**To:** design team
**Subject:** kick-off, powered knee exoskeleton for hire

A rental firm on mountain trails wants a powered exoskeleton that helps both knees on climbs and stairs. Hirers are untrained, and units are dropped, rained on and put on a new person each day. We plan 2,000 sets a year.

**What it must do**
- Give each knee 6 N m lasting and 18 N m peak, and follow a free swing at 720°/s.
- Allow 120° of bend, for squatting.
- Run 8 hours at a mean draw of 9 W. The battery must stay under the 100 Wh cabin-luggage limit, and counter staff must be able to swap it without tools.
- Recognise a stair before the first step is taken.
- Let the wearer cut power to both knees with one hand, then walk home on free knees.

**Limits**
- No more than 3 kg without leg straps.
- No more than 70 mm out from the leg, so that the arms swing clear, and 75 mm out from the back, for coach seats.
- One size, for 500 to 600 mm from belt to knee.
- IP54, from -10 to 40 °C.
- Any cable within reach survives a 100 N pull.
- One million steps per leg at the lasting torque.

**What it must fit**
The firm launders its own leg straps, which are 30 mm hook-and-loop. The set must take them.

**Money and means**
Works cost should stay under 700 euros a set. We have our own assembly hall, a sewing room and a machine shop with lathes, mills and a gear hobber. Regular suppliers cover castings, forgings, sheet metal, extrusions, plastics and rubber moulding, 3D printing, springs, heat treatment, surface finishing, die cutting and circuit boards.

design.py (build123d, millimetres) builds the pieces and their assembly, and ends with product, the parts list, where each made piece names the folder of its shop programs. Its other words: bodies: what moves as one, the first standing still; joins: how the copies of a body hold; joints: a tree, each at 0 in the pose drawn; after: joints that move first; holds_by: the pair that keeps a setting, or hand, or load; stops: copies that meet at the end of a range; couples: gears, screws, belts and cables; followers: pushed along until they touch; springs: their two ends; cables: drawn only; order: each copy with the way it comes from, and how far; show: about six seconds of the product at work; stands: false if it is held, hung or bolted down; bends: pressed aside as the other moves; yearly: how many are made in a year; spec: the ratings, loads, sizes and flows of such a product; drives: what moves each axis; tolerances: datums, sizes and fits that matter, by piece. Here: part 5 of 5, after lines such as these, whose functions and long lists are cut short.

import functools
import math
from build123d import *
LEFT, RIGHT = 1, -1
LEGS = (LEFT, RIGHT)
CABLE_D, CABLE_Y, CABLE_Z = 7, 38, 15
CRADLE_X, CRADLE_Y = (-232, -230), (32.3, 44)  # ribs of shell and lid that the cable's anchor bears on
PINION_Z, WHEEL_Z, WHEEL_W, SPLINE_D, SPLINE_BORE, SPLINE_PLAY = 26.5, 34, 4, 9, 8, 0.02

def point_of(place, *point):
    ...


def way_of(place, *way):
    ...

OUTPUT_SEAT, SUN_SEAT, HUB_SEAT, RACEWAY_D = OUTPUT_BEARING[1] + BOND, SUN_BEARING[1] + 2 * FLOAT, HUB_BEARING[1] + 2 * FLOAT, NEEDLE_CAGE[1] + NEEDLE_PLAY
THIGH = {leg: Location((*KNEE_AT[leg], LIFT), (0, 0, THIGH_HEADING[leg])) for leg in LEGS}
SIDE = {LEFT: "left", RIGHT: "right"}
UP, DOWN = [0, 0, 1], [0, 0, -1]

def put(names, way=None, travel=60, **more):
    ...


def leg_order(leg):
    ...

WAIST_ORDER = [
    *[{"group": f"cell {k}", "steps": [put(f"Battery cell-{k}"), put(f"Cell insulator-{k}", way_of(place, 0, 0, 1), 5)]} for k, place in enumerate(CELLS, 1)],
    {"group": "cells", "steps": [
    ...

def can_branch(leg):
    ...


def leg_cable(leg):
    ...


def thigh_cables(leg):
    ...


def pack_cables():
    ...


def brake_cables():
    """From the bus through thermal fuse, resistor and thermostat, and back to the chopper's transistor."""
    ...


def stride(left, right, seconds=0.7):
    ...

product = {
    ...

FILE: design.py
    # Rails: 21.6 V (18 to 25.2) from six 10 A cells, 4 A lasting and 10 A for seconds, through the pack board's 15 A fuse and switch and the blade contacts to the main board.
    #   One pole of the power and stop button opens the pack's switch, which cuts both drives; the other wakes the cell monitor. A thermistor lies on a cell of each half.
    #   The charging socket feeds the cells through a diode and a switch of its own, with the robot on or off. The pack reports through an optocoupler.
    # Main board: 21.6 V to each leg through a soft-started switch and a 15 A fuse; 3.3 V 0.5 A for its radio module and CAN.
    #   Above 26.5 V, when a full pack refuses the charge, its chopper puts 28 W into the brake resistor; the heat sink takes that for 15 s, and 2.5 W for good.
    #   The processor counts the chopper's time and has the drivers brake into the windings beyond it. A thermostat and a thermal fuse on the sink lie in series with the resistor.
    # Leg cable: 2 x 1.5 mm2 and a CAN pair, to the plug, the thigh's socket and the driver board. No wire crosses a knee.
    # Driver board: three phase leads (20 A peak) to the motor; 3.3 V and SPI to both encoder boards by six-core ribbons; 3.3 V to the status light;
    #   12 V for the gates on the board; 5 V 0.3 A and a serial pair to the vision module, which feeds camera and laser ranger by flat cables.
    # Each leg cable's CAN pair leaves its jacket inside the box. The small plugs that mate with the boards' sockets are not drawn
    "cables": [leg_cable(leg) for leg in LEGS] + [can_branch(leg) for leg in LEGS] + thigh_cables(LEFT) + thigh_cables(RIGHT) + pack_cables() + brake_cables(),
    "order": WAIST_ORDER + [step for leg in LEGS for step in leg_order(leg)] + [put(f"@{SIDE[leg]} {name}", UP, 130) for name in ("hanger", "module") for leg in LEGS],
    "show": [{"move": {"left hip.turn": 6, "right hip.turn": 27}, "seconds": 0.8}, stride(75, 10), stride(10, 75), stride(75, 10), stride(10, 75), stride(115, 115, 1.1), stride(0, 0, 1.1), {"move": {"left hip.turn": 0, "right hip.turn": 0}, "seconds": 0.8}],
    "stands": False,  # it is worn
    "spec": {
        "grams": 2400,
        "use": "outdoor", "celsius": [-10, 40],  # it is worn on hikes
        "volts": 21.6, "watts": 9, "run_hours": 8,  # watts: the mean draw over a day's walking
        "ip": 54,  # actuators, drivers' rooms and pack are sealed, the box is gasketed and has baffled drains; the knee's running seam opens only on a drained room with lacquered encoders
        "loads": [{"joint": f"{SIDE[leg]} knee", "newton_metres": 18} for leg in LEGS] + [{"on": "Cable anchor-1", "newtons": 100, "way": way_of(THIGH[LEFT], -1, 0, 0), "at": point_of(THIGH[LEFT], CRADLE_X[1], CABLE_Y, CABLE_Z)}],
    },
    "tolerances": {"Planet pinion": {"features": [{"at": [0, 0, (PINION_Z + WHEEL_Z) / 2], "d": RACEWAY_D, "size": [-0.006, 0.002], "ra": 0.2}]}},  # 5 G6
}
